**Background**

Lake wardens, schools and volunteer groups take water samples from ponds, lakes and slow rivers where wading is unsafe and a manned boat is too much trouble. They need a radio-controlled catamaran that fetches several water samples in one trip and brings them back unmixed.

**Goals**

- Bring back three separate 250 mL samples, 0.75 kg in all, with the line rinsed before each.
- Use the laboratory's own narrow-neck bottles: 53 mm across, 153 mm high, with a 24 mm neck.
- Fill a bottle within 90 s, from at least 0.1 m below the surface while the boat lies still.
- Give 13 N of thrust, for headwinds and light currents, for at least 8 minutes in one trip.
- Cross weed beds in 0.1 m of water without fouling its drive or steering.
- Change bottles and batteries on the bank without tools.

**Constraints**

- Size ready to run: at most 1.25 m long, 0.75 m wide and 0.55 m high.
- Mass at most 12 kg without samples, so that one person can launch it.
- Supply at 11.1 V, to suit the users' chargers, and about 300 W in continuous running.
- Fresh water, rain and spray, in air up to 35 °C.
- Loss of radio stops every drive. So does one control on board, at least 0.2 m from any moving blade.
- Five boats a year. This is a cheap product, and tooling has to pay for itself at that number.
- The maker is a small workshop for boats and instruments. It has a lathe, a mill, sheet-metal and welding benches, laminating space, 3D printers and a laser cutter, and it can call on the usual moulders, foundries, circuit board makers and hobby suppliers.

---

**What the loads are**

I allow 8.75 kg for the dry boat and 9.5 kg with samples. Printed as drawn, with solid hull walls, it comes to 9.7 and 10.45 kg, so I size the hulls for those. Thrust is 13 N. The roughest handling is someone lifting the loaded boat by one hull.

**Hulls that float in 0.1 m**

Each hull is 140 mm wide with a flat bottom and 30 mm bilges. At 45 mm draft its section is 140 × 45 less 390 mm² for the bilges, or 5,910 mm². Over about 830 mm of effective length, two hulls carry 9.8 kg. With samples the draft is 48 mm, which leaves 32 mm at the 80 mm transom. Hulls 100 mm wide would sink to about 66 mm and leave only 14.

A laminated hull needs a mould, which ten hulls a year hardly repay. I print each hull in PETG as six sections with 3 mm walls, joined by spigots and epoxy and then sealed with epoxy. They print standing on end, so inner shoulders must slope and hatch openings have gabled ends.

**Thrust without anything in the weed**

A water screw is far more efficient. By momentum theory a 60 mm screw needs 20 W for 13 N, where a 280 mm air propeller needs 122 W. But 60 mm of screw under a 48 mm draft already needs 108 mm of water, and it winds up weed. I take the air propeller.

The 35 mm outrunner gives 0.25 N·m at 8,500 rpm, or 222 W at the shaft. That allows a propeller efficiency (figure of merit) of 0.55. A 230 mm propeller of the same quality would need 270 W at the shaft, too much for the supply.

The axis is 330 mm above the keels, so the tips pass 18 mm above the clamp caps. Thrust acts about 0.3 m above the water drag and makes 4 N·m. Against a pitch stiffness near 140 N·m per radian, the bow dips 1.6°, about 17 mm at the stem.

The pylon is ASA because it sits next to the motor's heat. Its legs see 0.4 MPa from thrust where they are thinnest. A 3 mm laser-cut aluminium cross carries the motor.

**Steering in the propeller's wind**

Two motors could steer by differential thrust, but they double the drive. I put two 3 mm rudder plates in the slipstream, on hinges 173 mm apart. Slipstream pressure is 13 N over 0.062 m², or 211 Pa, so a plate of 0.038 m² takes about 8 N. With the hinge near a third of the chord, I allow a 20 mm lever. Both rudders then ask about 0.25 N·m of the servo, which is rated for 0.6.

The servo can stall at 2 N·m. At the ends of travel its effective arm is about 23 mm, so the pushrod takes nearly 90 N. A 3 mm stainless rod, 145 mm between balls, buckles at 360 N. Two tie rods drive the second rudder.

**One line, four stations**

Three valves would put three more wetted parts in the line, each to be rinsed. A straight rack of four stations is 230 mm long and has to travel 173 mm. I use a carousel with three bottles and a purge station, where a bottomless bottle leads rinse water through a chute and overboard. It falls straight from the chute's spout, 44 mm above the loaded waterline and 276 mm from the intake in plan. A drain pipe led aft under the deck would end only 2 mm above the water, which half a kilogram of wiring and coating would use up, and 114 mm from the intake. The bottle collars are 57.5 mm across on 58.7 mm centres, which keeps the platter to 142 mm.

A worm gear motor turns it with 1 N·m and holds the station without current. Two 608 bearings sit 14 mm apart. Even with the boat on its side, 7.5 N of samples acting up to 95 mm above the upper bearing loads it with at most 60 N. A notched cam and a sealed switch mark the stations, and one longer notch marks home.

A peristaltic pump keeps the sample inside a replaceable tube. A 4 mm bore round a 15 mm radius holds 1.18 mL per turn. Less the space the rollers take, I expect about 290 mL/min at 300 rpm. An infrared sensor on the mast stops the fill, and a time limit backs it up.

**Joining two hulls to one deck**

Two carbon tubes, 22 by 18 mm, cross the boat. Lifting by one hull puts at most 103 N × 0.26 m on them, or 13.4 N·m each. That is 34 MPa at the drilled sections. Aluminium of the same size would add about 90 g a tube. Printed brackets clamp the tubes, and 5 mm pins fix hulls, pylon and servo at their angle.

The deck hangs below the tubes on four struts, which keeps bottles and boxes low. Its ribs stay 58 mm above the loaded waterline.

**How each family is made**

At five boats a year nearly every special part is printed, with no moulds. The hangers and the clamp caps of pylon and servo print on their sides, so that the pull runs along the layers. Bearing and pin seats are reamed afterwards. The spindle and bushes are turned stainless steel, hinge pins and rods are stainless wire, gaskets are laser-cut foam, and water pipes are sawn HDPE. Motor, servo, pump, gear motor, radio, tubes and bottles are bought.

**Power, wires and stopping**

One 5 Ah pack lies in each hull. The starboard pack feeds the propeller through a 40 A fuse, an arming plug and a 60 A controller, whose fins stand through the deck in open air. The port pack feeds radio, servo and sampler through 5 A.

A latching stop button has two break contacts, one for each rail. Its head stands about 225 mm ahead of the blades. Most long cables run in 10 mm conduit. Hulls and boxes have M16 glands, and the small junction box has grommets. The hoses are 6 by 4 mm silicone, and the intake hose hangs free with a weighted strainer.

**Assembly and service**

I bond and equip the hulls, slide the hangers onto the tubes, then pin and clamp the tubes in both hulls. The bonded deck sets the hangers' places before they are tightened. Boxes, carousel and mast follow, then pylon, servo, rudders and propeller, and the wiring between the units comes last.

Turn buttons open the battery hatches by hand. The carousel parks with the purge bottle under the nozzle, so all three samples lift out once the bottle lid, which isn't in the model yet, is off.

**Check against the brief**

- Three 250 mL samples in the given bottles: missed by 3 mL each, as the sensor looks at the 247 mL level. Its holder must be clamped 1.5 mm higher on the mast. Carry-over after rinsing: to be tested. Keeping rain and spray out of the samples: missed, as the bottle lid isn't worked out.
- Fill within 90 s: about 52 s expected, to be tested.
- Intake depth: met, about 150 mm at rest, where 100 is asked. The hose trails higher under way.
- Size: met as drawn, 1,109 × 660 × 470 mm over rudders and propeller circle, against 1,250 × 750 × 550. The cage must stay within that too.
- Mass: met as drawn, 9.7 kg against 12. Wiring, sealing coat, propeller cage and bottle lid come on top of the 9.7 kg and have 2.3 kg of room, so they must be weighed before release.
- Thrust of 13 N: to be tested.
- Full thrust for 8 minutes: to be tested together with the thrust. By sum, 4 Ah at 25 A gives 9.6 minutes with a fifth of the pack in reserve. That is without the cage. Should it cost a tenth of the thrust, winning that back takes 1/0.9^1.5, or 1.17 times the power: 29.3 A, and 8.2 minutes.
- 11.1 V: met. Power: the drive takes 278 W. If the other rail draws its full 3 A at the same time, the total is 311 W, 11 W over. With the same loss in the cage the drive alone would take 325 W, a miss, so the thrust test must measure the power too. Unless a more open cage or a better propeller brings it down, the buyer must be asked for more power.
- Weed and 0.1 m of water: met for hulls, drive and steering. Even at 12 kg plus samples the draft is about 58 mm, with 10 more forward under thrust, and blades and rudders stay 190 mm above the keels. The hanging strainer drags on the bottom there and can catch weed, so its hose needs a device that lifts it for the crossing.
- Tool-free bottles and packs: met as drawn, as buttons, straps and plugs work by hand and the bottles lift out. The lid must keep it so, and a power failure is the exception below.
- Stop control and its distance: met, about 225 mm against 200. Stop on lost radio: provided, to be tested.
- Rain and 35 °C: to be tested, above all the controller's temperature.
- Five a year without moulds: met. Cost: not costed; the parts list has to be priced first.

Weak spots, all still open:

- The propeller has no guard. A cage must keep fingers out from every side, within the 80 mm of height still free. Its bars, its mounts and its way through the 18 mm between blade tips and clamp caps have to be worked out. It will cost some thrust, so the thrust test must be run with it on.
- The sample bottles stand open until the boat is back, so rain and spray can get in. A fixed lid that lifts off by hand must cover their mouths and open only under the nozzle, whose height has to be worked out with it. So has a mount that lets the lid come out from under the spout.
- Old rinse water may still drift the 276 mm from the purge outlet to the intake and be drawn in again. A trial with dye has to show whether that is far enough.
- The pushrod passes the rudder plate by 2.5 mm at full lock, so the radio's end points must hold the rudders to 35°.
- If power fails during a fill, the bottle under the nozzle is trapped. The spout needs a joint that lets it be moved aside by hand.
- The hatch gaskets must be a very soft grade. One that pushes back at 70 kPa, not 30, more than doubles the steady pull on the turn buttons' inserts.

The model that follows doesn't yet have the propeller cage or the bottle lid. I can't release the boat for any use before the cage is on, nor for sampling before the lid is on and the trial with dye is passed.

design.py (build123d, millimetres) builds the pieces and their assembly, and ends with product, the parts list, where each made piece names the folder of its shop programs. Its other words: bodies: what moves as one, the first standing still; joins: how the copies of a body hold; joints: a tree, each at 0 in the pose drawn; after: joints that move first; holds_by: the pair that keeps a setting, or hand, or load; loops: pins that close a linkage; followers: pushed along until they touch; cables: drawn only; order: each copy with the way it comes from, and how far; show: about six seconds of the product at work; comes_out: pulls right out; carries: the load of its use; yearly: how many are made in a year; spec: the ratings, loads, sizes and flows of such a product; drives: what moves each axis; tools: tool points with their payload; balances: it walks, flies, swims or balances. Part 1 of 5:

FILE: design.py
"""Radio-controlled water sampling catamaran with an air drive.

x runs to starboard, y forward from the transoms, z up from the keels.
"""

import functools
import math

from build123d import *


# ---------------------------------------------------------------- fasteners
CLEAR = {2: 2.4, 3: 3.4, 4: 4.5, 5: 5.5}  # clearance holes by thread
INSERT_L = {2: 4, 3: 5, 4: 6, 5: 7}  # heat-set inserts, in holes 1 mm over the thread
INSERT_ROOM = 2.5  # hole below an insert
CAP_HEAD = {2: 3.8, 3: 5.5, 4: 7, 5: 8.5}  # ISO 4762
SUNK_HEAD = 2.24  # ISO 10642, times the thread
LEAD_IN, LEDGE = 0.5, 0.12
GRIP = 0.08  # a bought collet's or seal's squeeze on a pipe, conduit or plug

# ---------------------------------------------------------------- hulls
HULL_X = 260  # each hull's centre from the centreline
HULL_W, HULL_H = 140, 135
HULL_WALL = 3  # printed solid, and sealed with epoxy once the sections are bonded
GUNWALE_R = 16
BILGE_R = 30  # flat bottom with round bilges
SEAMS = (0, 186, 340, 488, 631, 766)  # aft end of each section
FRAME_W, FRAME_T = 13, 4  # ring frame at each seam
SPIGOT_PLAY, SPIGOT_IN, SPIGOT_L = 0.2, 16, 5
RAMP_L = 16  # the wall thickens toward the spigot
TRANSOM_H, SLOPE_L, SLOPE_R = 80, 125, 60
SLOPE = math.degrees(math.atan2(HULL_H - TRANSOM_H, SLOPE_L))
BOW = (  # y, half width, keel height, gunwale radius, bilge radius
    (SEAMS[-1], HULL_W / 2, 0, GUNWALE_R, BILGE_R),
    (800, 67, 5, 16, 30),
    (840, 59, 21, 15, 28),
    (885, 47, 45, 13, 24),
    (930, 34, 70, 11, 18),
    (975, 21, 95, 9, 12),
    (1020, 8, 120, 6, 4),
)
SHEER_Y, SHEER_DROP = 850, 4  # the fore deck falls toward the stem
STERN_GLAND_Y = 156
VENT_Y, VENT_HOLE, VENT_D, VENT_T = 620, 7, 19, 0.3  # each hull breathes through a membrane, sheltered under its fore bracket
COVER_W, COVER_FROM, COVER_L, COVER_T = 128, 5, 112, 1.6  # panel on the stern slope
POD_W, POD_Y, POD_TOP = 46, 58, 129
GAUGE_Z, GAUGE_FACE, GAUGE_BODY, GAUGE_PANEL = 118.5, (32, 19, 1.5), (29, 15.6, 9), 1.6
GAUGE_HOLE_S, GAUGE_HOLE_D = 84, 4  # wire hole up the slope, potted in epoxy round the leads

HATCH_W, HATCH_T, HATCH_GAP = 94, 3.5, 0.5
MAIN_HATCH_Y, MAIN_HATCH_L = 408, 398
FORE_HATCH_Y, FORE_HATCH_L = 730, 186
OPENING_W = 74
LIP_T, LIP_H, LIP_PLAY = 1.6, 30, 0.5  # the beam that carries the buttons' force to the hatch's ends
FOAM_T, FOAM_GAP = 3, 2  # the hatches' gaskets as cut and as squeezed
GASKET_IN, GASKET_W, GASKET_PLAY = 3.5, 4, 0.4  # from the hatch's edge, in a groove; extra-soft EPDM sponge (ASTM D1056 2A0, 30 kPa at most) puts 26 N on a button
NAIL_NOTCH, NAIL_NOTCH_Y = 14, 24
HATCH_Z = HULL_H + HATCH_GAP
FORE_GLAND_Y, VIDEO_Y = -42, 32  # from the fore hatch's middle
SMA_D, SMA_L, SMA_NUT_T, SMA_MATED = 6.35, 12, 2, 5  # SMA bulkhead socket, 1/4-36; the plug bottoms on its end
CAMERA_Y, CAMERA, CAMERA_STUD = 62, (20, 20, 20), (8, 12)  # looks over the port bow
BUTTON_X, BUTTON_YS = 52.5, (311, 514, 730)
BUTTON_W, BUTTON_H, BUTTON_REACH, BUTTON_TAIL, BUTTON_BEVEL = 8.4, 7.5, 11, 6, 2
BUTTON_LAND = 5  # the deck runs on flat so far outboard of each button's axis, under its heel
BUTTON_RAMP = (2.4, 1.2)  # under each side of the nose; it draws the hatch down
BUSH_D, BUSH_ID, BUSH_L = 4.5, 3.2, 5.7  # the button turns on it, and its screw is drawn tight on it
BUTTON_BORE, BUTTON_SINK = BUSH_D + 0.3, 7  # drilled in a jig: the heel lands before the bore can lean on the bush, and 0.1 is left under the screw's head

TRAY_Y, TRAY_L, TRAY_H, TRAY_T = 408, 118, 19, 2
PACK = (44, 140, 30)
STRAP_YS, STRAP_W, STRAP_T = (-35, 35), 16, 1.2
FUSE_Y, FUSE_HOLDER = 285, (30, 40, 28)
PACK_PLUG, PACK_PLUG_Y, PACK_PLUG_NOSE = (16, 8.2, 8), 12, 7  # XT60, on the fuse holder

# ---------------------------------------------------------------- frame
TUBE_D, TUBE_ID, TUBE_L = 22, 18, 624
TUBE_BORE = 22.2  # reamed in the brackets
DOWEL_D, DOWEL_L = 5, 28  # ISO 2338 pins through the tubes locate and clock hulls, pylon and servo
DOWEL_SEAT, DOWEL_HOLE, DOWEL_TIP = DOWEL_D - 0.03, DOWEL_D + 0.1, TUBE_D / 2 - 0.5  # reamed; in the tube; past the tube's axis
AFT_TUBE_Y, FORE_TUBE_Y, TUBE_Z = 194, 622, 158
POST_X, POST_D, POST_H, SLEEVE_D = 40, 38, 43, 29
POST_CAP_T, POST_CAP_GAP, POST_SCREW_Y = 4.5, 0.2, 12  # the cap seats on its post once it has taken up the tube's play and squeezed 0.1
POST_WELL_D, POST_SEAT = 12, 6.5  # for the bolt under the tube

DECK_Y, DECK_Z = 408, 116
DECK_W, DECK_L, DECK_R, DECK_T = 350, 348, 14, 4
DECK_RIB_H, DECK_RIB_T, DECK_RIB_X, DECK_RIB_Y = 10, 3, 112, 55
DECK_BOSS_D, MAST_PAD = 10, 21  # the pad under the mast reaches two ribs
DECK_SLOT, DECK_SLOTS = (14, 8), ((142, 100), (142, 128))
CLIP_X, CLIP, CLIP_PITCH = 165, (14, 36, 4), 22

STRUT_X, STRUT_ANGLE = 135, 40
STRUT_REACH = (TUBE_Z - DECK_Z) / math.tan(math.radians(STRUT_ANGLE))
STRUT_WAY = Vector(0, math.cos(math.radians(STRUT_ANGLE)), -math.sin(math.radians(STRUT_ANGLE)))
HANGER_D, HANGER_W, HANGER_EAR_Y, HANGER_EAR_H, SLIT = 30, 18, 19.5, 14, 1.5
SOCKET_D, SOCKET_END, STUD_GAP, STUD_L = 15, 31, 4, 20
FOOT, FOOT_SCREW = (34, 28, 4), (12.5, 12)
HANGER_TRIM = ((-24.5, 27.3), (-24.4, 30))  # blunts the corners of ear and socket
EAR_TILT = 14  # the fore hangers' ears point into the shield's nose
TAB_Y, TAB_T, TAB_Z, TAB_PITCH = 12, 6, 20, 9  # the fore hangers' tab for the shield

SHIELD_T, SHIELD_HALF = 2.4, 182
SHIELD_RIDGE = ((-13, 71), (73, 2), (29, -46))  # top, nose and chin at the centreline, from the fore tube
SHIELD_TRIM = ((-11, 72), (-44, 68))  # blunts the sharp tips
SHIELD_SWEEP = (-44, 8)  # the nose line's run aft and up to the outer edge
SHIELD_TIP_TOP, SHIELD_TIP_CHIN = 38, -37  # heights of the outer corners

# ---------------------------------------------------------------- air drive
PROP_Z, PROP_ANGLE = 330, 9
PYLON_AFT, PYLON_FACE, PYLON_TOP, PYLON_FOOT = 97, 111, 359, 146
PYLON_FRONT = ((PYLON_FACE, 300), (150, 162), (140, PYLON_FOOT))
LEG_IN, LEG_OUT = 8, 22
BRIDGE_Z = (306, 350)
PYLON_BOLTS, PYLON_BOLT_HOLE = ((121, 169), (126, 155)), 4.2
LEG_X = (LEG_IN + LEG_OUT) / 2
SOLE_SCREWS = [(x, y) for x in (-LEG_X, LEG_X) for y in (103, 134)]  # draw the legs onto the saddle's ledge, and carry the thrust's moment
SADDLE_AFT, SADDLE_HALF, SADDLE_Z, SADDLE_SCREW_Y = 152, 32, 140, 24
CLAMP_GAP, CLAMP_SEAT, CLAMP_SHOULDER, CLAMP_TOP = 1, 10, 14, 19  # split clamps, from the tube's axis
CROSS_T, CROSS_HOLE, CROSS_ARM_W, CROSS_HUB_D = 3, 16.5, 9, 32
MOTOR_D, MOTOR_L, MOTOR_PITCHES = 35, 36, (19, 25)
MOTOR_HOLES = [(s * k * p / 2 / math.sqrt(2), s * p / 2 / math.sqrt(2)) for k, p in zip((1, -1), MOTOR_PITCHES) for s in (1, -1)]
CROSS_HOLES = [(x * CROSS_HOLE, y * CROSS_HOLE) for y in (1, -1) for x in (1, -1)]
MOTOR_Y = PYLON_FACE + CROSS_T
ADAPTER_L, STUD_D, PROP_STUD_L = 6, 6, 28
SPINNER_D, SPINNER_L, BACKPLATE_T, BACKPLATE_BOSS = 50, 54, 4, 3
SPINNER_SCREW_R, SPINNER_SEAT, SPINNER_THREAD = 16, 14, 6
HUB_D, HUB_L = 20, 11
BACKPLATE_Y = MOTOR_Y + MOTOR_L + ADAPTER_L
HUB_Y = BACKPLATE_Y + BACKPLATE_T + BACKPLATE_BOSS
BLADE = ((5, 13, 6.5, 20), (26, 20, 4.6, 38), (50, 27, 3.4, 30), (75, 27, 2.8, 21), (100, 22, 2.2, 16), (125, 14, 1.6, 13), (140, 6, 1, 11))  # radius, chord, thickness, twist

# ---------------------------------------------------------------- steering
HINGE_X, HINGE_Y = 86.5, 39
LOW_ARM_Z, TOP_ARM_Z = 191, PROP_Z + CROSS_HOLE
ARM_T, ARM_W, EYE_D = 9, 13, 7  # the root bears the stalled servo
RUDDER_ANGLE = -4
RUDDER_T, RUDDER_OFF = 3, 1.5  # the plate lies outboard of its hinge
RUDDER = ((56, 201), (-68, 220), (-128, 218), (-124, 15), (-60, 1), (61, 4))  # from the lower hinge
WINDOW_W, HINGE_PLAY, KNUCKLE_L = 18, 0.3, 12
PIN_D, PIN_L, PIN_BEND_R, PIN_LEG = 2.5, 28, 4, 5  # all four go in from above, and hang by their bends
EYE_BORE = PIN_D + 0.2  # drilled after printing
PIN_SEAT = PIN_D - 0.03  # the lower hinge's single knuckle is reamed, so that its pin can't rock
TIE_X, TIE_Y, TIE_ZS = 9, -112, (33, 197)
LUG_W, LUG_T, NUT_POCKET = 9, 4, 1
BALL_D, BALL_H = 5.8, 6
LINK_L, LINK_WALL, LINK_EYE_D, LINK_EYE_T, LINK_THREAD = 20, 1.3, 9, 2.4, 11
ROD_D, PUSHROD_D, ROD_THREAD, ROD_THREAD_L = 2, 3, 10, 13  # screwed in, and cut
TILLER = (42, 8, 27)  # the tiller horn's eye, outboard of, ahead of and above the lower hinge
TILLER_D, TILLER_L = 12, 19
TILLER_HORN_L = TILLER[0] - RUDDER_OFF - RUDDER_T - TILLER_L
TILLER_CONE_L, TILLER_TIP, TILLER_TAP_L, TILLER_WASHER = 10, (6, 3), 7, (9, 3.2, 0.8)
TILLER_PAD_D, TILLER_PAD_T, TILLER_PAD_FROM = 26, 2, 1.6  # spreads the servo's stall force into the plate; it ends ahead of the hinge pin's way
SERVO_X, SERVO_Y, SERVO_Z = -152.5, 188, 187
SERVO = (40.4, 20, 26.7, 10)  # standard servo: length, width, depth below and above the ears
SERVO_AXIS, SERVO_EARS, SERVO_EAR_T, SERVO_HOLES = 10.1, 54.5, 2.5, (49.5, 10)
HORN_L, HORN_FACE, HORN_ANGLE = 33, 16.6, 12  # nearly square to the pushrod when the rudders stand straight
MOUNT_W, MOUNT_Y, MOUNT_SCREW_Y, MOUNT_CAP_H = 27, (160, 232), 17, 15
MOUNT_SCREW_X = -MOUNT_W / 2 - 3
WHIP, WHIP_TOP = (-215, 165, 170), 238

# ---------------------------------------------------------------- boxes
BOX_H, BOX_WALL, BOX_SCREW_IN, LID_T = 62, 2.5, 4.5, 2.5
DRIVE_BOX, DRIVE_BOX_AT = (105, 72), (116.5, 341)
PUMP_BOX, PUMP_BOX_AT, PUMP_TRAY_H = (76, 98), (-30, 343), 27
BOARD_BOX, BOARD_BOX_AT = (50, 61), (-153, 343.5)
JUNCTION_BOX, JUNCTION_BOX_AT = (28, 47), (97, 496.5)
GLAND_Z, GLAND_HOLE, GLAND_H = 42, 16.3, 22  # M16 x 1.5
DRIVE_GLANDS = ((26, -1, GLAND_Z), (-30, -1, 16), (22, 1, GLAND_Z))  # x, aft or forward wall, height
PUMP_GLANDS = ((-15, -1, GLAND_Z),)
BOARD_GLANDS = ((0, -1, GLAND_Z), (0, 1, GLAND_Z))
DRIVE_BOX_SCREWS = ((-46.5, -12), (46.5, 12))  # from under the deck into blind bosses
BOARD_BOX_SCREWS = ((-10, 0), (10, 0))  # likewise
BOX_BOSS_D, BOX_BOSS_H = 9, 9
LID_FOAM_T, LID_GAP, LID_STOP_D = 2, 1.35, 5.2  # the lids' gaskets as cut and as squeezed; the stops are nine layers high
LID_RIB, SEALED_LID_RIB = (1.6, 2), (2.4, 10)  # thickness and depth; the deep one keeps the gasket squeezed between the screws
JUNCTION_SCREWS = ((0, -7), (0, 7))
JUNCTION_WIRE_Z, JUNCTION_WIRE_D, JUNCTION_WIRE_YS = 29, 4, (-7, 7)  # the switch's and the gear motor's leads, from the carousel's base
STRIP, STRIP_PLINTH = (16, 28, 12), (10, 24, 5)  # the terminal strip stands clear of the floor
WEEP_D, WEEP_HOLES = 3, ((0, -18), (0, 18))  # the junction box drains through floor and deck at either trim
GROMMET_HOLE, GROMMET_BORE, GROMMET_D, GROMMET_T = 5, 3, 8, 1.5
ESC, ESC_AT = (58, 32, 12), (15, -10.5)
ESC_FINS, ESC_FIN_T, ESC_FIN_COUNT = (34, 24, 28), 1.5, 8  # they run fore and aft
ESC_WINDOW = (35, 25)  # the heat sink stands through floor and deck in the open air
ESC_BAR_X, ESC_BAR, ESC_BAR_PITCH = 8, (7, 4), 39.6  # clamps the controller on its silicone bed
RECEIVER, RECEIVER_AT = (40, 22, 13), (-20, 17)
REGULATOR, REGULATOR_AT = (38, 17, 9), (22, 23)
STOP_X, STOP_Z, STOP_HOLE = -8, 38, 16.2  # stop button and main switch, in the drive box's forward wall, away from the propeller
STOP_D, STOP_THREAD_L, STOP_NUT_H, STOP_COLLAR_D, STOP_COLLAR_H = 16, 9.5, 4, 20, 5  # 16 mm panel series
STOP_HEAD_D, STOP_HEAD_H, STOP_STEM_D, STOP_RISE, STOP_TRAVEL = 30, 14, 13, 27, 4
STOP_BLOCK, STOP_DEEP, STOP_TAG, STOP_TAG_PITCH = (8.8, 17.8), 28, (2.8, 0.5, 6), 13.3  # two contact blocks with solder tags
BOARD, BOARD_T, BOARD_HOLE_Y, BOARD_Z = (43, 43), 1.6, 18, 10  # it lifts out between the glands' nuts
SOCKETS = {"J1": (-16.5, 15), "J5": (-16.5, 4), "J2": (-16.5, -10.5), "J4": (16.5, 12), "J6": (16.5, -1), "J3": (16.5, -13)}  # no two are alike

# ---------------------------------------------------------------- sampler
CAROUSEL_AT, STATION_R, STATIONS = (26, 494), 41.5, 4
BASE_R, BASE_H, BASE_WALL, BASE_TOP_T = 56, 70, 3, 4
HOOD_W, HOOD_Y, HOOD_H = 42, -77, 36  # over the gear motor's can
BASE_LUG_R, BASE_LUG_T = 62, 4
FUNNEL_R, FUNNEL_H, SPOUT_D, SPOUT_ID, SPOUT_L = 21, 30, 10, 7, 24  # the spout ends in the open, below the deck's ribs and far from the intake
BEARING = (8, 22, 7)  # 608
BEARING_GAP, BEARING_BOSS_D, BEARING_SEAT = 7, 30, BEARING[1] - 0.03  # the seats are reamed
LOW_BEARING_Z = BASE_H - 2 * BEARING[2] - BEARING_GAP
PLATE_Z, PLATE_T, PLATE_POSTS = 30, 3, ((0, 30), (-24, -30), (24, -30))
GEARBOX, GEARBOX_END, GEARBOX_HOLES = (32, 46, 25), 14.5, ((-9, 8), (9, 8), (-9, -25), (9, -25))
GEAR_SHAFT_D, GEAR_SHAFT_L, GEAR_SHAFT_FLAT = 6, 14, 2.5
SPINDLE_Z, SPINDLE_L = PLATE_Z + PLATE_T + 1, 60
SPINDLE_HUB_D, SPINDLE_HUB_L, SPINDLE_COLLAR_D = 14, 13, 11.5
SPINDLE_SHOULDER = LOW_BEARING_Z - SPINDLE_Z
SPINDLE_FLAT, SPINDLE_FLAT_L = 3, 23
SPINDLE_BORE_L, SPINDLE_TAP_L, SET_SCREW_Z = 12, 11, 5.5
CAM_R, CAM_H, NOTCH_R, NOTCH_DEPTH = 18, 12, 14, 3.4  # the lobes press the roller to 13.4 from the switch's screws; it trips at 13.7 to 15.3
HOME_NOTCH, HOME_DWELL = -90, 20  # the purge station's notch, which is so many degrees longer than the others
SWITCH, SWITCH_PITCH, SWITCH_HINGE = (19.8, 10.2, 6.4), 9.5, (-8.6, 7.6)  # subminiature microswitch
SWITCH_POTTING = 6.5  # from its screws to where the sheathed lead leaves the potted terminals
SCUPPER_ANGLE, SCUPPER = -28, 6  # a notch in the base's foot drains it, and lets the switch's lead in from below
GUTTER_R, GUTTER_H, GUTTER_ARC = 22, 1.5, 340  # a groove round the upper bearing, which drains into the chute and ends at the switch
LEVER_LIFT, ROLLER_AT, ROLLER_D = 12.5, (16, 3.4), 4.8
PLATTER_Z = DECK_Z + BASE_H + CAM_H
PLATTER_D, PLATTER_T, CUP_H, CUP_WALL, CUP_HOLE = 142, 4, 19, 1.75, 34
RING_Z, RING_T, RING_COLLAR = 71.5, 2.5, 7.5  # above the platter's underside
COLUMN_D, COLUMN_KEY = 22, 12
BOTTLE_D, BOTTLE_H, BOTTLE_WALL, NECK_D, NECK_H, SHOULDER_H = 53, 153, 0.8, 24, 16, 10
POCKET_D = BOTTLE_D + 1
BAND_Z, BAND_H, BAND_T, BAND_GRIP = 109, 16, 1.2, 0.6  # the band and the bottle's thin wall share the grip

MAST_AT = (-87, CAROUSEL_AT[1])
MAST_D, MAST_ID, MAST_Z = 15, 12, (108, 374)  # it ends clear of the elbow's collet
MAST_FOOT, MAST_FOOT_H, MAST_SCREW = 40, 14, 15
COLLAR_D, COLLAR_Z = 20, (367, 383)
COLLAR_EAR, COLLAR_SCREW_X = (15, 10, 7), 11.5  # reach, width and height of the clamp's ears
SPOUT_Z, NOZZLE_END = 398, 360
SENSOR_Z, HOLDER, SENSOR = 298, (29, 22, 35), (13, 16, 30)
HOLDER_SCREW_X, HOLDER_SCREW_SINK = 11.5, 2
SENSOR_PLATE, SENSOR_PLATE_Z = (3, 48, 18), 15  # its sun shade, from the holder's underside
SENSOR_LENS_D, SENSOR_LENS_H, SENSOR_LENS_PITCH = 6, 2, 8
LAMP_D, LAMP_SEAT, LAMP_RIM_D, LAMP_EARS = 21, 14, 24, (31, 6)
PIPE_D, PIPE_ID = 10, 7  # push-fit pipe
ELBOW_L, ELBOW_D, ELBOW_STOP, ELBOW_EYE, ELBOW_EYE_D, ELBOW_EYE_T = 23, 15.5, 7, 10, 8, 16
INTAKE_X, INTAKE_Y, INTAKE_Z = 42, 224, 163
REDUCER_TOP, REDUCER_L, REDUCER_D = 131, 23, 17
STRAINER_D, STRAINER_L = 14, 22
INTAKE_TRAIL, INTAKE_BEND = 125, 40  # the limp hose trails aft ashore and under way; at rest afloat the strainer sinks it to 150 under the surface
HOSE_D, HOSE_ID, HOSE_BEND, HOSE_Z = 6, 4, 15, 85
BARB_SHANK_D, BARB_RIDGE_D, BARB_L = 4.3, 4.8, 12  # both stretch the hose
PUMP_FACE, PUMP_Z = 327, 151
PUMP_HEAD_D, PUMP_HEAD_L, PUMP_EAR_X, PUMP_MOTOR = 44, 22, 26, (32, 52)
PUMP_TRACK_R, ROLLER_ORBIT, PUMP_ROLLER_D = 15, 11.3, 10  # the rollers squeeze the hose's two walls by 15%
PUMP_PORT_DROP = 26  # from the rotor's axis to the unions' flanges; the barbs end outside the rollers' sweep
UNION_L, UNION_FLANGE = 12, (8, 2)  # the head holds both unions by their flanges; their barbs stand under the deck
PUMP_HOSE_Y = PUMP_FACE - PUMP_HEAD_L / 2
PUMP_BRACKET, PUMP_FOOT_SCREW = (62, 6, 28, 4), (24, 18)  # width, upright, foot length and thickness
PIPE_POST, PIPE_POST_SCREWS = (12, 12), (-12, -21)

# ---------------------------------------------------------------- cables
CONDUIT_D, CONDUIT_ID, RIB_PITCH, RIB_DEPTH, BACKSHELL_L = 10, 7.4, 3.6, 0.8, 5
CLIP_AXIS, CONDUIT_CLIPS = 8.5, ((-3, 250), (10, 267), (-70, 453))
TEE_ANGLE, TEE_SPLIT, TEE_BRANCH_Z, TEE_REACH = 213, 1.8, 11, 18  # on the stern gland
MAST_WIRE_ANGLE, CONDUIT_TIE_Z, LEAD_TIE_ZS = -53, 165, (230, 256)
LAMP_TIE_Z = 342
POWER_WIRE_D, MOTOR_LEADS_D = 2.9, 6.3  # 12 AWG with thin ETFE insulation for 150 C, and three of them together
TIE_T, TIE_W, TIE_POST = 0.9, 2.5, 3  # cable ties, and how deep their channels run behind a face
MOTOR_RUN, MOTOR_TIE_ZS, SADDLE_TIE_Y = ((110, 254), (110, 200), (175, 135)), (239, 220), 161  # the motor's leads on the port leg and the saddle
SEAL_D, SEAL_Z, SEAL_L = 10.5, 11, 10  # a gland's sealing insert, before the dome nut squeezes it
SEAL_HOLES = {  # x, y and diameter: one hole for each wire or sheathed cable
    "Stern": [(x * TEE_SPLIT, y * TEE_SPLIT, POWER_WIRE_D) for x in (1, -1) for y in (1, -1)],
    "Power": [(3 * math.cos(a), 3 * math.sin(a), POWER_WIRE_D) for a in map(math.radians, range(-36, 324, 72))],
    "Radio": [(-2, 2, 2.2), (1, 2.8, 2), (-1.5, -2, 2.6), (1.5, -2, 1.4), (3.1, 1, 1.2), (3.3, -0.9, 1.2)],
    "Meter": [(0, 0, 3)],
    "Trunk": [(2.6, -1.6, 2.2), (2.6, 1.2, 2), (-2.6, -0.3, 1.4), (-2.6, 1.8, 1.4), (-1.1, -3.1, 1.2), (0.8, -3.3, 1.2)],
    "Mast": [(-2.3, 0.9, 3), (0.5, 2.7, 2), (2.6, 1.2, 1.6), (0, -2.4, 3)],
}

UP, DOWN, FORE, AFT, STARBOARD, PORT = (0, 0, 1), (0, 0, -1), (0, 1, 0), (0, -1, 0), (1, 0, 0), (-1, 0, 0)
BOTTOM = (Align.CENTER, Align.CENTER, Align.MIN)
CUT = Mode.SUBTRACT


# ================================================================ features used in many pieces
def seat(at, up=UP, across=None):
    """A place whose z is up."""
    return Location(Plane(origin=at, z_dir=up, x_dir=across))


def block(x, y, z, mode=Mode.ADD):
    """A box between three pairs of limits."""
    with Locations((min(x), min(y), min(z))):
        Box(*(abs(b - a) for a, b in (x, y, z)), align=Align.MIN, mode=mode)


def boss(at, way, d, length, mode=Mode.ADD):
    with Locations(seat(at, way)):
        Cylinder(d / 2, length, align=BOTTOM, mode=mode)


def bore(at, way, d, depth, lead_in=0.0):
    boss(at, way, d, depth, CUT)
    if lead_in:
        with Locations(seat(at, way)):
            Cone(d / 2 + lead_in, d / 2, lead_in, align=BOTTOM, mode=CUT)


def teardrop(at, way, d, depth, roof):
    """A hole that is printed lying; its pointed roof needs no support."""
    with BuildSketch(Plane(at, x_dir=roof, z_dir=way)) as hole:
        Circle(d / 2)
        Rectangle(d / 2, d / 2, rotation=-45, align=Align.MIN)
    extrude(hole.sketch, depth, dir=way, mode=CUT)


def eased_step(at, way, d, inner):
    """A 45 degree cone behind the narrow shoulder of a bore, which then prints overhead."""
    with Locations(seat(at, way)):
        Cone(d / 2 - LEDGE, inner / 2, (d - inner) / 2 - LEDGE, align=BOTTOM, mode=CUT)


def insert_hole(at, way, thread):
    bore(at, way, thread + 1, INSERT_L[thread] + INSERT_ROOM)


def sunk_hole(at, way, thread, depth):
    bore(at, way, CLEAR[thread], depth, (SUNK_HEAD * thread - CLEAR[thread]) / 2)


MOTOR_TIE_D = MOTOR_LEADS_D + TIE_POST
MOTOR_TIE_X = TIE_POST - LEG_OUT - MOTOR_TIE_D / 2
MOTOR_RUN_WAY = (Vector(0, *MOTOR_RUN[1]) - Vector(0, *MOTOR_RUN[2])).normalized()
MOTOR_TIES = [*(seat((MOTOR_TIE_X, MOTOR_RUN[0][0], z), UP, PORT) for z in MOTOR_TIE_ZS),
              seat(Vector(MOTOR_TIE_X, *MOTOR_RUN[1]) + MOTOR_RUN_WAY * (SADDLE_TIE_Y - MOTOR_RUN[1][0]) / MOTOR_RUN_WAY.Y, MOTOR_RUN_WAY, PORT)]


def tie_channel(place):
    """A curved tunnel behind a face, through which a cable tie is threaded."""
    with BuildSketch(Plane(place)) as ring:
        Circle(MOTOR_TIE_D / 2 + TIE_T + 0.6)
        Circle(MOTOR_TIE_D / 2, mode=CUT)
    extrude(ring.sketch, TIE_W / 2 + 0.5, both=True, mode=CUT)


def outline(plane, points):
    with BuildSketch(plane) as sketch:
        Polygon(*points, align=None)
    return sketch.sketch


def side_prism(points, x0, x1, mode=Mode.ADD):
    """An outline of (y, z) points, extruded from x0 to x1."""
    extrude(outline(Plane.YZ.offset(min(x0, x1)), points), abs(x1 - x0), dir=STARBOARD, mode=mode)


def turned(points, mode=Mode.ADD):
    """An outline of (radius, z) points, revolved about z."""
    revolve(outline(Plane.XZ, points), Axis.Z, mode=mode)


def corners(size, inset):
    return [(x * (size[0] / 2 - inset), y * (size[1] / 2 - inset)) for x in (-1, 1) for y in (-1, 1)]


def polar(radius, count, start=0):
    return [(radius * math.cos(a := math.radians(start + 360 * k / count)), radius * math.sin(a)) for k in range(count)]


# ================================================================ hulls; each section's origin is on the keel at its aft end
def hull_outline(y, inset=0.0, half=HULL_W / 2, keel=0.0, gunwale=GUNWALE_R, bilge=BILGE_R, top=HULL_H):
    with BuildSketch(Plane.XZ.offset(-y)) as section:
        with Locations((0, (top + keel) / 2)):
            Rectangle(2 * (half - inset), top - keel - 2 * inset)
        fillet(section.vertices().group_by(Axis.Y)[-1], max(gunwale - inset, 1))
        fillet(section.vertices().group_by(Axis.Y)[0], max(bilge - inset, 1))
    return section.sketch


def opening(length, inset=0.0):
    """Corners of a hatch opening. Its gabled ends print without support."""
    half, straight = OPENING_W / 2 - inset, (length - HATCH_W) / 2
    tip = straight + OPENING_W / 2 - inset * math.sqrt(2)
    return [(half, half - tip), (half, tip - half), (0, tip), (-half, tip - half), (-half, half - tip), (0, -tip)]


def hull_room(length, floor):
    """The room in a straight section, which narrows into the spigot."""
    with BuildPart() as room:
        loft([hull_outline(floor, HULL_WALL), hull_outline(length - RAMP_L - 3, HULL_WALL), hull_outline(length - 3, SPIGOT_IN), hull_outline(length + SPIGOT_L, SPIGOT_IN)], ruled=True)
    return room.part


def hull_blank(length):
    extrude(hull_outline(0), length, dir=FORE)
    extrude(hull_outline(length, FRAME_W + SPIGOT_PLAY), SPIGOT_L - 1, dir=FORE)
    loft([hull_outline(length + SPIGOT_L - 1, FRAME_W + SPIGOT_PLAY), hull_outline(length + SPIGOT_L, FRAME_W + SPIGOT_PLAY + LEAD_IN)], ruled=True)


def hatch_cuts(start, end):
    for middle, length in ((MAIN_HATCH_Y, MAIN_HATCH_L), (FORE_HATCH_Y, FORE_HATCH_L)):
        if middle - length / 2 < end and middle + length / 2 > start + SPIGOT_L:
            extrude(outline(Plane((0, middle - start, HULL_H + 1)), opening(length)), SPIGOT_IN + 3, dir=DOWN, mode=CUT)


def stern_profile(inset):
    drop = inset / math.cos(math.radians(SLOPE))
    with BuildSketch(Plane.YZ) as profile:
        Polygon((0, -1), (SEAMS[2], -1), (SEAMS[2], HULL_H - inset), (SLOPE_L + (drop - inset) / math.tan(math.radians(SLOPE)), HULL_H - inset), (0, TRANSOM_H - drop), align=None)
        fillet(profile.vertices().group_by(Axis.Y)[-1].sort_by(Axis.X)[0], SLOPE_R - inset)
    return profile.sketch


SLOPE_PLACE = Pos(0, 0, TRANSOM_H) * Rot(SLOPE, 0, 0)


def stern(gland):
    with BuildPart() as room:
        add(hull_room(SEAMS[1], HULL_WALL))
        extrude(stern_profile(HULL_WALL), HULL_W, both=True, mode=Mode.INTERSECT)
    with BuildPart() as part:
        hull_blank(SEAMS[1])
        extrude(stern_profile(0), HULL_W, both=True, mode=Mode.INTERSECT)
        add(room.part, mode=CUT)
        with Locations(SLOPE_PLACE):
            bore((0, GAUGE_HOLE_S, 1), DOWN, GAUGE_HOLE_D, HULL_WALL + 2)
        if gland:
            bore((0, STERN_GLAND_Y, HULL_H), DOWN, GLAND_HOLE, HULL_WALL + 1)
            bore((0, STERN_GLAND_Y, HULL_H - HULL_WALL), DOWN, 27, HULL_WALL)  # room for the locknut
    return part.part


def make_port_stern():
    return stern(gland=False)


def make_starboard_stern():
    return stern(gland=True)


def hull_section(number):
    start, end = SEAMS[number], SEAMS[number + 1]
    under = HULL_H - HULL_WALL + 1
    with BuildPart() as part:
        hull_blank(end - start)
        add(hull_room(end - start, FRAME_T), mode=CUT)
        extrude(hull_outline(0, FRAME_W), FRAME_T, dir=FORE, mode=CUT)
        for y in (tube - start for tube in (AFT_TUBE_Y, FORE_TUBE_Y) if start < tube < end):  # beam under a tube bracket
            low, aft = HULL_H - FRAME_W + 1, max(y - 8, 1)
            side_prism([(aft, low), (y + 8, low), (y + 8, under), (max(aft - FRAME_W, 1), under)], -POST_X - 18, POST_X + 18)
            for side in (-1, 1):
                insert_hole((side * POST_X, y, HULL_H), DOWN, 5)
        for y in (button - start for button in BUTTON_YS if start < button < end):  # pads under the turn buttons
            for side in (-1, 1):
                side_prism([(y - 5, under - 8), (y + 5, under - 8), (y + 5, under), (y - 14, under)], side * (BUTTON_X - 5), side * (BUTTON_X + 7))
                land = [(side * (BUTTON_X + out * BUTTON_LAND), y + along * BUTTON_LAND) for out, along in ((0, -2), (1, -0.8), (1, 0.8), (0, 2))]
                extrude(outline(Plane.XY.offset(under), land[::side]), HULL_H - under, dir=UP)
                insert_hole((side * BUTTON_X, y, HULL_H), DOWN, 3)
        if start < VENT_Y < end:
            teardrop((0, VENT_Y - start, HULL_H), DOWN, VENT_HOLE, SPIGOT_IN, FORE)
        hatch_cuts(start, end)
    return part.part


def make_aft_section():
    return hull_section(1)


def make_battery_section():
    return hull_section(2)


def make_beam_section():
    return hull_section(3)


def make_fore_section():
    return hull_section(4)


def make_bow():
    start, end = BOW[0][0], BOW[-1][0]
    sheer = lambda y: HULL_H - SHEER_DROP * max(y - SHEER_Y, 0) / (end - SHEER_Y)
    with BuildPart() as part:
        loft([hull_outline(y - start, 0, *row) for y, *row in BOW])
        side_prism([(SHEER_Y - start, HULL_H), (end - start + 1, sheer(end + 1)), (end - start + 1, HULL_H + 1), (SHEER_Y - start, HULL_H + 1)], -HULL_W, HULL_W, CUT)
        rows = [(start + FRAME_T, *BOW[0][1:]), *BOW[1:-1]]
        loft([hull_outline(y - start, HULL_WALL, half, keel + 0.5, *radii, sheer(y)) for y, half, keel, *radii in rows], mode=CUT)
        y, half, keel, *_ = rows[-1]
        loft([hull_outline(y - start, HULL_WALL, half, keel + 0.5, *rows[-1][3:], sheer(y)), hull_outline(y - start + 22, 0, 2, keel + 22, 1, 1, keel + 26)], ruled=True, mode=CUT)
        extrude(hull_outline(0, FRAME_W), FRAME_T + 1, dir=FORE, mode=CUT)
        hatch_cuts(start, end)
    return part.part


def make_stern_cover():
    """Lies on the slope; the origin is at the transom's top edge."""
    with BuildPart() as pod:
        with Locations(SLOPE_PLACE.inverse()):
            block((-POD_W / 2, POD_W / 2), (POD_Y, SLOPE_L), (TRANSOM_H, POD_TOP))
        fillet(pod.edges().filter_by(lambda e: abs(e.length - (POD_TOP - TRANSOM_H)) < 0.01), 4)
        block((-POD_W, POD_W), (0, COVER_FROM + COVER_L - 1), (COVER_T / 2, POD_W), Mode.INTERSECT)
    with BuildPart() as part:
        with BuildSketch() as panel:
            with Locations((0, COVER_FROM + COVER_L / 2)):
                Rectangle(COVER_W, COVER_L)
            fillet(panel.vertices().group_by(Axis.Y)[-1], 14)
            fillet(panel.vertices().group_by(Axis.Y)[0], 2)
        extrude(amount=COVER_T)
        add(pod.part)
        with Locations(SLOPE_PLACE.inverse()):
            w, h = (size / 2 + 0.2 for size in GAUGE_BODY[:2])
            block((-w, w), (POD_Y - 1, POD_Y + 30), (GAUGE_Z - h, GAUGE_Z + h), CUT)
            block((-w - 1.5, w + 1.5), (POD_Y + GAUGE_PANEL, POD_Y + 30), (GAUGE_Z - h, GAUGE_Z + h), CUT)  # the gauge's clips catch here
    return part.part


def gasket_ring(length, play=0.0):
    outer, inner = 2 * (GASKET_IN - play), 2 * (GASKET_IN + GASKET_W + play)
    with BuildSketch() as ring:
        SlotOverall(length - outer, HATCH_W - outer, rotation=90)
        SlotOverall(length - inner, HATCH_W - inner, rotation=90, mode=CUT)
    return ring.sketch


def hatch_blank(length):
    with BuildSketch() as plate:
        SlotOverall(length, HATCH_W, rotation=90)
    extrude(plate.sketch, HATCH_T)
    extrude(gasket_ring(length, GASKET_PLAY), FOAM_GAP - HATCH_GAP, mode=CUT)
    for side in (-1, 1):  # a fingernail lifts the hatch here, and the groove drains
        block((side * (HATCH_W / 2 - GASKET_IN), side * HATCH_W / 2), (NAIL_NOTCH_Y, NAIL_NOTCH_Y + NAIL_NOTCH), (0, FOAM_GAP - HATCH_GAP), CUT)
    extrude(outline(Plane.XY, opening(length, LIP_PLAY)), LIP_H, dir=DOWN)
    extrude(outline(Plane.XY, opening(length, LIP_PLAY + LIP_T)), LIP_H, dir=DOWN, mode=CUT)


def make_main_hatch_half():
    # A hatch is two halves, which fit the printer
    with BuildPart() as part:
        hatch_blank(MAIN_HATCH_L)
        block((-OPENING_W / 2 + 1, OPENING_W / 2 - 1), (0, 2 * LIP_T), (-LIP_H, 0))  # rib along the bonded seam
        split(bisect_by=Plane.XZ, keep=Keep.BOTTOM)
    return part.part


def fore_hatch(video):
    with BuildPart() as part:
        hatch_blank(FORE_HATCH_L)
        bore((0, FORE_GLAND_Y, HATCH_T), DOWN, GLAND_HOLE, HATCH_T)
        if video:
            bore((0, VIDEO_Y, HATCH_T), DOWN, 6.6, HATCH_T)  # SMA bulkhead socket
            bore((0, CAMERA_Y, HATCH_T), DOWN, CAMERA_STUD[0] + 0.4, HATCH_T)
    return part.part


def make_port_fore_hatch():
    return fore_hatch(video=True)


def make_starboard_fore_hatch():
    return fore_hatch(video=False)


def hatch_gasket(length):
    with BuildPart() as part:
        extrude(gasket_ring(length), FOAM_T)
    return part.part


def make_main_gasket():
    return hatch_gasket(MAIN_HATCH_L)


def make_fore_gasket():
    return hatch_gasket(FORE_HATCH_L)


def make_turn_button():
    """Its nose points to -x, over the hatch. Its round foot stands on the hull as a heel, so that the screw's insert takes a straight pull of about 70 N."""
    under, half, (run, rise) = HATCH_GAP + HATCH_T, BUTTON_W / 2, BUTTON_RAMP
    with BuildPart() as part:
        with BuildSketch(Plane.XY.offset(under)):
            with Locations(((BUTTON_TAIL - BUTTON_REACH) / 2, 0)):
                RectangleRounded(BUTTON_REACH + BUTTON_TAIL, BUTTON_W, 1.5)
        extrude(amount=BUTTON_H - under)
        chamfer(part.edges().group_by(Axis.Z)[-1], 0.3)
        extrude(outline(Plane.XZ, [(-BUTTON_REACH, BUTTON_H - BUTTON_BEVEL), (BUTTON_BEVEL - BUTTON_REACH, BUTTON_H), (-BUTTON_REACH, BUTTON_H)]), half, both=True, mode=CUT)
        for side in (-1, 1):
            side_prism([(side * half, under), (side * half, under + rise), (side * (half - run), under)], -BUTTON_REACH, BUTTON_TAIL, CUT)
        boss((0, 0, 0), UP, BUTTON_W - 0.2, under + rise)
        bore((0, 0, BUTTON_H), DOWN, BUTTON_BORE, BUTTON_H, (BUTTON_SINK - BUTTON_BORE) / 2)
    return part.part


def make_button_bush():
    return tube(BUSH_D, BUSH_ID, BUSH_L)


def plinth(width, length):
    """A rectangular duct that keeps what stands on it above any bilge water."""
    with BuildSketch(Plane.XZ) as section:
        with Locations((0, TRAY_H / 2)):
            RectangleRounded(width, TRAY_H, 0.6)
            Rectangle(width - 2 * TRAY_T, TRAY_H - 2 * TRAY_T, mode=CUT)
    extrude(section.sketch, length / 2, both=True)


def make_fuse_stand():
    with BuildPart() as part:
        plinth(*FUSE_HOLDER[:2])
    return part.part


def make_battery_tray():
    half = PACK[0] / 2
    with BuildPart() as part:
        plinth(PACK[0], TRAY_L)
        for y in STRAP_YS:  # ways for the straps
            block((-half, half), (y - STRAP_W / 2 - 1, y + STRAP_W / 2 + 1), (TRAY_H - TRAY_T - 3, TRAY_H - TRAY_T), CUT)
    return part.part


# ================================================================ frame
POST_XS = [side * HULL_X + x for side in (-1, 1) for x in (-POST_X, POST_X)]


def cross_tube(*dowels):
    """Drilled in a jig. The hole in each post passes the key for the bracket's bolt, and in the outer posts then takes the cap's pin."""
    with BuildPart() as part:
        boss((-TUBE_L / 2, 0, 0), STARBOARD, TUBE_D, TUBE_L)
        chamfer(part.edges().filter_by(GeomType.CIRCLE), 2 * LEAD_IN)
        bore((-TUBE_L / 2, 0, 0), STARBOARD, TUBE_ID, TUBE_L)
        for x in (*POST_XS, *dowels):
            bore((x, 0, TUBE_D), DOWN, DOWEL_HOLE, 2 * TUBE_D)
    return part.part


def make_tube_bracket():
    """Stands on the hull; the tube comes in from -x."""
    height, axis = POST_H - POST_CAP_T - POST_CAP_GAP, TUBE_Z - HULL_H
    mouth = -POST_X - POST_D / 2
    with BuildPart() as part:
        for side in (-1, 1):
            boss((side * POST_X, 0, 0), UP, POST_D, height)
        boss((-POST_X, 0, axis), STARBOARD, SLEEVE_D, 2 * POST_X)
        bore((mouth, 0, axis), STARBOARD, TUBE_BORE, TUBE_L / 2 - HULL_X - mouth)
        with Locations(seat((mouth, 0, axis), STARBOARD)):  # lead-in, deep enough to reach round the curved mouth
            Cone(TUBE_BORE / 2 + 1.2, TUBE_BORE / 2, 6, align=BOTTOM, mode=CUT)
        for x in (-POST_X, POST_X):
            bore((x, 0, height), DOWN, POST_WELL_D, height - POST_SEAT, LEAD_IN)
            bore((x, 0, 0), UP, CLEAR[5], POST_SEAT)
            for y in (-POST_SCREW_Y, POST_SCREW_Y):
                insert_hole((x, y, height), DOWN, 4)
    return part.part


def make_post_cap():
    """The origin is on its top face. The plunger under it clamps the tube, and on an outer post carries the pin."""
    axis = TUBE_Z - HULL_H - POST_H
    with BuildPart() as part:
        boss((0, 0, 0), DOWN, POST_D, POST_CAP_T)
        chamfer(part.edges().group_by(Axis.Z)[-1], 2)
        boss((0, 0, 0), DOWN, POST_WELL_D - 0.4, -axis - TUBE_D / 2 + 3)
        bore((-POST_D, 0, axis), STARBOARD, TUBE_D, 2 * POST_D)
        bore((0, 0, axis), UP, DOWEL_SEAT, DOWEL_L - DOWEL_TIP)
        for y in (-POST_SCREW_Y, POST_SCREW_Y):
            sunk_hole((0, y, 0), DOWN, 4, POST_CAP_T)
    return part.part


EARS = (Rot(0, 0, 0), Rot(-EAR_TILT, 180, 0))  # aft and fore


def hanger(tab):
    """Clamps on the tube, which runs along x through the origin; the deck lies toward +y."""
    width, ear = (-HANGER_W / 2, HANGER_W / 2), EARS[tab]
    with BuildPart() as part:
        boss((width[0], 0, 0), STARBOARD, HANGER_D, HANGER_W)
        with Locations(ear):
            block(width, (-HANGER_EAR_Y - 5, 0), (-HANGER_EAR_H / 2, HANGER_EAR_H / 2))
        with Locations(seat((0, 0, 0), STRUT_WAY)):
            Cylinder(SOCKET_D / 2, SOCKET_END - 1, align=BOTTOM)
            with Locations((0, 0, SOCKET_END - 1)):
                Cone(SOCKET_D / 2, SOCKET_D / 2 - 1, 1, align=BOTTOM)
        if tab:
            side_prism([(0, 0), (0, HANGER_D / 2 - 0.5), (TAB_T - TAB_Y, HANGER_D / 2 + 1), (TAB_T - TAB_Y, TAB_Z + 4), (-TAB_Y, TAB_Z + 4), (-TAB_Y, TAB_Y), (-TAB_Y - 2, TAB_Y - 2), (-TAB_Y, 0)], *width)
            for x in (-TAB_PITCH / 2, TAB_PITCH / 2):
                bore((x, -TAB_Y, TAB_Z), FORE, CLEAR[3], TAB_T)
        bore((width[0], 0, 0), STARBOARD, TUBE_BORE, HANGER_W, LEAD_IN)
        bore((width[1], 0, 0), PORT, TUBE_BORE, HANGER_W, LEAD_IN)
        with Locations(ear):
            block(width, (-HANGER_D, 0), (-SLIT / 2, SLIT / 2), CUT)
            bore((0, -HANGER_EAR_Y, 0), UP, CLEAR[3], HANGER_EAR_H / 2)
            bore((0, -HANGER_EAR_Y, 0), DOWN, 4, HANGER_EAR_H / 2)
        insert_hole(STRUT_WAY * SOCKET_END, -STRUT_WAY, 5)
        block(width, *HANGER_TRIM, Mode.INTERSECT)
    return part.part


def make_aft_hanger():
    return hanger(tab=False)


def make_fore_hanger():
    return hanger(tab=True)


FOOT_RISE = math.hypot(STRUT_REACH, TUBE_Z - DECK_Z) - SOCKET_END - STUD_GAP


def make_strut_foot():
    """The origin is where the strut's axis meets the deck."""
    w, l, t = FOOT
    with BuildPart() as part:
        with Locations(seat(STRUT_WAY * -FOOT_RISE, STRUT_WAY)):
            Cone(SOCKET_D / 2, SOCKET_D / 2 + 1.5, FOOT_RISE + 12, align=BOTTOM)
        split(bisect_by=Plane.XY)
        with BuildSketch():
            with Locations((0, l / 2 - 10)):
                RectangleRounded(w, l, 4)
        extrude(amount=t)
        insert_hole(STRUT_WAY * -FOOT_RISE, STRUT_WAY, 5)
        for side in (-1, 1):
            bore((side * FOOT_SCREW[0], FOOT_SCREW[1], 0), UP, CLEAR[3], t)
    return part.part


def shifted(origin, points):
    return [(origin[0] + x, origin[1] + y) for x, y in points]


PIPE_POST_AT = (INTAKE_X + ELBOW_EYE_T / 2 + PIPE_POST[0] / 2, PUMP_HOSE_Y - ELBOW_EYE)
PUMP_LEGS = (PUMP_BOX_AT[0] + PUMP_TRACK_R, PUMP_BOX_AT[0] - PUMP_TRACK_R)  # inlet, outlet
NOZZLE_AT = (CAROUSEL_AT[0] - STATION_R, CAROUSEL_AT[1])
ON_DECK = {  # where screws go into the deck's inserts
    "feet": [(x * STRUT_X + k * FOOT_SCREW[0], y + way * (STRUT_REACH + FOOT_SCREW[1])) for y, way in ((AFT_TUBE_Y, 1), (FORE_TUBE_Y, -1)) for x in (-1, 1) for k in (-1, 1)],
    "clips": [(x * CLIP_X, DECK_Y + y * CLIP_PITCH / 2) for x in (-1, 1) for y in (-1, 1)],
    "junction box": shifted(JUNCTION_BOX_AT, JUNCTION_SCREWS),
    "pump": [(PUMP_BOX_AT[0] + x * PUMP_FOOT_SCREW[0], PUMP_FACE + PUMP_FOOT_SCREW[1]) for x in (-1, 1)],
    "carousel": shifted(CAROUSEL_AT, polar(BASE_LUG_R, 4, 45)),
    "mast": shifted(MAST_AT, corners((2 * MAST_SCREW, 2 * MAST_SCREW), 0)),
    "pipe post": shifted(PIPE_POST_AT, [(0, y) for y in PIPE_POST_SCREWS]),
}
UNDER_DECK = {"Drive": shifted(DRIVE_BOX_AT, DRIVE_BOX_SCREWS), "Board": shifted(BOARD_BOX_AT, BOARD_BOX_SCREWS)}  # where screws pass up through it
DECK_WAYS = [((x, PUMP_HOSE_Y), HOSE_D + 3) for x in (INTAKE_X, *PUMP_LEGS)] + [(NOZZLE_AT, SPOUT_D + 2)] + [(at, WEEP_D + 1) for at in shifted(JUNCTION_BOX_AT, WEEP_HOLES)]


def fin_window(box_at, depth):
    with BuildSketch() as window:
        with Locations(*shifted(box_at, [ESC_AT])):
            RectangleRounded(*ESC_WINDOW, 1)
    extrude(window.sketch, depth, mode=CUT)

def deck_panel(across, along):
    """One quarter of the deck; the origin is at the middle of the deck's top face."""
    mine = lambda x, y: x * across > 0 and (y - DECK_Y) * along > 0
    xs, ys = (0, across * DECK_W / 2), (0, along * DECK_L / 2)
    with BuildPart() as part:
        with BuildSketch():
            RectangleRounded(DECK_W, DECK_L, DECK_R)
        extrude(amount=-DECK_RIB_H)
        with BuildSketch(Plane.XY.offset(-DECK_T)):  # bays between the ribs
            RectangleRounded(DECK_W - 2 * DECK_RIB_T, DECK_L - 2 * DECK_RIB_T, DECK_R - DECK_RIB_T)
            Rectangle(2 * DECK_RIB_T, DECK_L, mode=CUT)
            Rectangle(DECK_W, 2 * DECK_RIB_T, mode=CUT)
            with Locations((across * DECK_RIB_X, 0)):
                Rectangle(DECK_RIB_T, DECK_L, mode=CUT)
            with Locations((0, along * DECK_RIB_Y)):
                Rectangle(DECK_W, DECK_RIB_T, mode=CUT)
        extrude(amount=-DECK_RIB_H, mode=CUT)
        block(xs, ys, (-DECK_RIB_H, 0), Mode.INTERSECT)
        if mine(*MAST_AT):
            block((-DECK_RIB_X, MAST_AT[0] + MAST_PAD), (DECK_RIB_Y, MAST_AT[1] - DECK_Y + MAST_PAD), (-DECK_RIB_H, 0))
        screws = [((x, y - DECK_Y, 0), d) for groups, d in ((ON_DECK, 4), (UNDER_DECK, CLEAR[3])) for group in groups.values() for x, y in group if mine(x, y)]
        for at, _ in screws:
            boss(at, DOWN, DECK_BOSS_D, DECK_RIB_H)
        for at, d in screws:
            bore(at, DOWN, d, DECK_RIB_H)
        if mine(*DRIVE_BOX_AT):
            fin_window((DRIVE_BOX_AT[0], DRIVE_BOX_AT[1] - DECK_Y), -DECK_T)
        for (x, y), d in DECK_WAYS:
            if mine(x, y):
                bore((x, y - DECK_Y, 0), DOWN, d, DECK_RIB_H, LEAD_IN)
        if mine(*MAST_AT):
            at = (MAST_AT[0], MAST_AT[1] - DECK_Y, 0)
            bore(at, DOWN, MAST_D + 0.2, DECK_Z - MAST_Z[0], LEAD_IN)
            bore(at, DOWN, MAST_ID, DECK_RIB_H)
            eased_step((*at[:2], MAST_Z[0] - DECK_Z), DOWN, MAST_D + 0.2, MAST_ID)
        if along > 0:
            with BuildSketch():
                with Locations(*[(across * x, y) for x, y in DECK_SLOTS]):
                    RectangleRounded(*DECK_SLOT, 2)
            extrude(amount=-DECK_T, mode=CUT)
    return part.part


def make_deck_port_aft():
    return deck_panel(-1, -1)


def make_deck_starboard_aft():
    return deck_panel(1, -1)


def make_deck_port_fore():
    return deck_panel(-1, 1)


def make_deck_starboard_fore():
    return deck_panel(1, 1)


def make_deck_clip():
    with BuildPart() as part:
        with BuildSketch():
            RectangleRounded(CLIP[0], CLIP[1], 3)
            with GridLocations(0, CLIP_PITCH, 1, 2):
                Circle(CLEAR[3] / 2, mode=CUT)
        extrude(amount=CLIP[2])
        chamfer(part.faces().sort_by(Axis.Z)[-1].outer_wire().edges(), 1)
    return part.part


def shield_vee(x, inset=0.0, grow=1.0):
    """Top, nose and chin of the shield's two facets at x, as (y, z)."""
    top, nose, chin = (Vector(*p) for p in SHIELD_RIDGE)
    up, down = (top - nose).normalized(), (chin - nose).normalized()
    middle, part = (up + down).normalized(), x / SHIELD_HALF
    here = nose + Vector(*SHIELD_SWEEP) * part
    heights = (top.Y + (SHIELD_TIP_TOP - top.Y) * part, chin.Y + (SHIELD_TIP_CHIN - chin.Y) * part)
    ends = [here + way * (grow * (z - here.Y) / way.Y) for way, z in zip((up, down), heights)]
    shift = middle * (inset / middle.cross(up).length)
    return [((p + shift).X, (p + shift).Y) for p in (ends[0], here, ends[1])]


@functools.cache
def make_starboard_shield():
    """The origin is on the fore tube's axis, at the centreline."""
    vee = lambda x, *how: outline(Plane.YZ.offset(x), shield_vee(x, *how))
    with BuildPart() as pad:  # takes the two screws from the hanger's tab
        extrude(outline(Plane.XZ.offset(-TAB_Y), [(STRUT_X - HANGER_W / 2, TAB_Z - 5), (STRUT_X + HANGER_W / 2, TAB_Z - 5), (STRUT_X + HANGER_W / 2, TAB_Z + 30), (STRUT_X - HANGER_W / 2 - 38, TAB_Z + 30)]), 50, dir=FORE)
        loft([vee(0, 1, 1.2), vee(SHIELD_HALF, 1, 1.2)], ruled=True, mode=Mode.INTERSECT)
    with BuildPart() as part:
        loft([vee(0), vee(SHIELD_HALF)], ruled=True)
        loft([vee(0, 8, 1.2), vee(3, 8, 1.2)], ruled=True, mode=CUT)  # leaves a flange at the bonded ridge
        loft([vee(3, SHIELD_T, 1.2), vee(SHIELD_HALF, SHIELD_T, 1.2)], ruled=True, mode=CUT)
        add(pad.part)
        block((0, SHIELD_HALF), *SHIELD_TRIM, Mode.INTERSECT)
        for x in (-TAB_PITCH / 2, TAB_PITCH / 2):
            insert_hole((STRUT_X + x, TAB_Y, TAB_Z), FORE, 3)
    return part.part


def make_port_shield():
    with BuildPart() as part:
        add(mirror(make_starboard_shield(), Plane.YZ, mode=Mode.PRIVATE))
    return part.part


# ================================================================ air drive
def make_pylon():
    """The origin is on the propeller's axis, in the face that carries the motor."""
    local = lambda y, z: (y - PYLON_FACE, z - PROP_Z)
    aft = PYLON_AFT - PYLON_FACE
    leg = [local(*p) for p in ((PYLON_AFT, PYLON_FOOT), (PYLON_AFT, PYLON_TOP), (PYLON_FACE, PYLON_TOP), *PYLON_FRONT)]
    with BuildPart() as part:
        for side in (-1, 1):
            side_prism(leg, side * LEG_IN, side * LEG_OUT)
            bore((side * LEG_X, aft / 2, PYLON_TOP - PROP_Z), DOWN, 3, 5)
        block((-LEG_IN, LEG_IN), (aft, 0), [z - PROP_Z for z in BRIDGE_Z])
        bore((0, 0, 0), AFT, CROSS_HUB_D, 3)  # room for the motor's screw heads
        bore((0, 0, 0), AFT, 12, -aft)
        for x, z in CROSS_HOLES[:2]:
            bore((x, 0, z), AFT, CLEAR[3], -aft)
            bore((x, aft, LOW_ARM_Z - PROP_Z), FORE, CLEAR[3], CROSS_T - aft)
            bore((x, CROSS_T, LOW_ARM_Z - PROP_Z), FORE, 6.5, 40)
        for x, z in CROSS_HOLES[2:]:  # inserts from behind, away from the motor's heat; the thrust draws them in
            bore((x, 0, z), AFT, CLEAR[3], -aft)
            bore((x, aft, z), FORE, 4, INSERT_L[3])
        for x, y in SOLE_SCREWS:
            insert_hole((x, *local(y, PYLON_FOOT)), UP, 4)
        for place in MOTOR_TIES[:-1]:
            tie_channel(Pos(0, -PYLON_FACE, -PROP_Z) * place)
        for y, z in PYLON_BOLTS:
            teardrop((-LEG_OUT, *local(y, z)), STARBOARD, PYLON_BOLT_HOLE, 2 * LEG_OUT, FORE)
    return part.part


def make_pylon_saddle():
    """The origin is on the aft tube's axis. The pylon's legs stand on its ledge, with its tongue between them."""
    low, top = SADDLE_Z - TUBE_Z, -CLAMP_GAP / 2
    tongue = (PYLON_AFT - AFT_TUBE_Y, SADDLE_AFT + 6 - AFT_TUBE_Y)
    with BuildPart() as part:
        block((-LEG_OUT, LEG_OUT), (SADDLE_AFT - AFT_TUBE_Y, SADDLE_HALF), (low, top))
        chamfer(part.edges().filter_by(Axis.Z).group_by(Axis.Y)[-1], 2)
        side_prism([(tongue[0], low), (tongue[1], low), (tongue[1], top + 6), (tongue[1] - 14, top + 19), (tongue[0], top + 19)], -LEG_IN + 0.1, LEG_IN - 0.1)
        block((-LEG_OUT, LEG_OUT), tongue, (low, PYLON_FOOT - TUBE_Z))
        bore((-LEG_OUT, 0, 0), STARBOARD, TUBE_D, 2 * LEG_OUT)
        bore((LEG_X, 0, 0), DOWN, DOWEL_SEAT, -low)
        tie_channel(Pos(0, -AFT_TUBE_Y, -TUBE_Z) * MOTOR_TIES[-1])
        for x, y in SOLE_SCREWS:
            bore((x, y - AFT_TUBE_Y, low), UP, CLEAR[4], PYLON_FOOT - SADDLE_Z)
        for x, y in corners((LEG_IN + LEG_OUT, 2 * SADDLE_SCREW_Y), 0):
            insert_hole((x, y, top), DOWN, 4)
        for y, z in PYLON_BOLTS:
            teardrop((-LEG_IN, y - AFT_TUBE_Y, z - TUBE_Z), STARBOARD, PYLON_BOLT_HOLE, 2 * LEG_IN, UP)
    return part.part


def make_pylon_cap():
    half, crown = (LEG_OUT - LEG_IN) / 2, SADDLE_SCREW_Y - 5
    side = [(SADDLE_HALF, CLAMP_GAP / 2), (SADDLE_HALF, CLAMP_SHOULDER - 3), (SADDLE_HALF - 3, CLAMP_SHOULDER), (crown, CLAMP_SHOULDER), (crown - 5, CLAMP_TOP)]
    with BuildPart() as part:
        side_prism(side + [(-y, z) for y, z in reversed(side)], -half, half)
        bore((-half, 0, 0), STARBOARD, TUBE_D, 2 * half)
        for y in (-SADDLE_SCREW_Y, SADDLE_SCREW_Y):
            bore((0, y, 0), UP, CLEAR[4], CLAMP_SEAT)
            bore((0, y, CLAMP_SEAT), UP, CAP_HEAD[4] + 0.6, CLAMP_TOP)  # the heads lie flush
        bore((0, 0, 0), UP, DOWEL_HOLE, CLAMP_TOP)  # a drift reaches the saddle's pin here
    return part.part
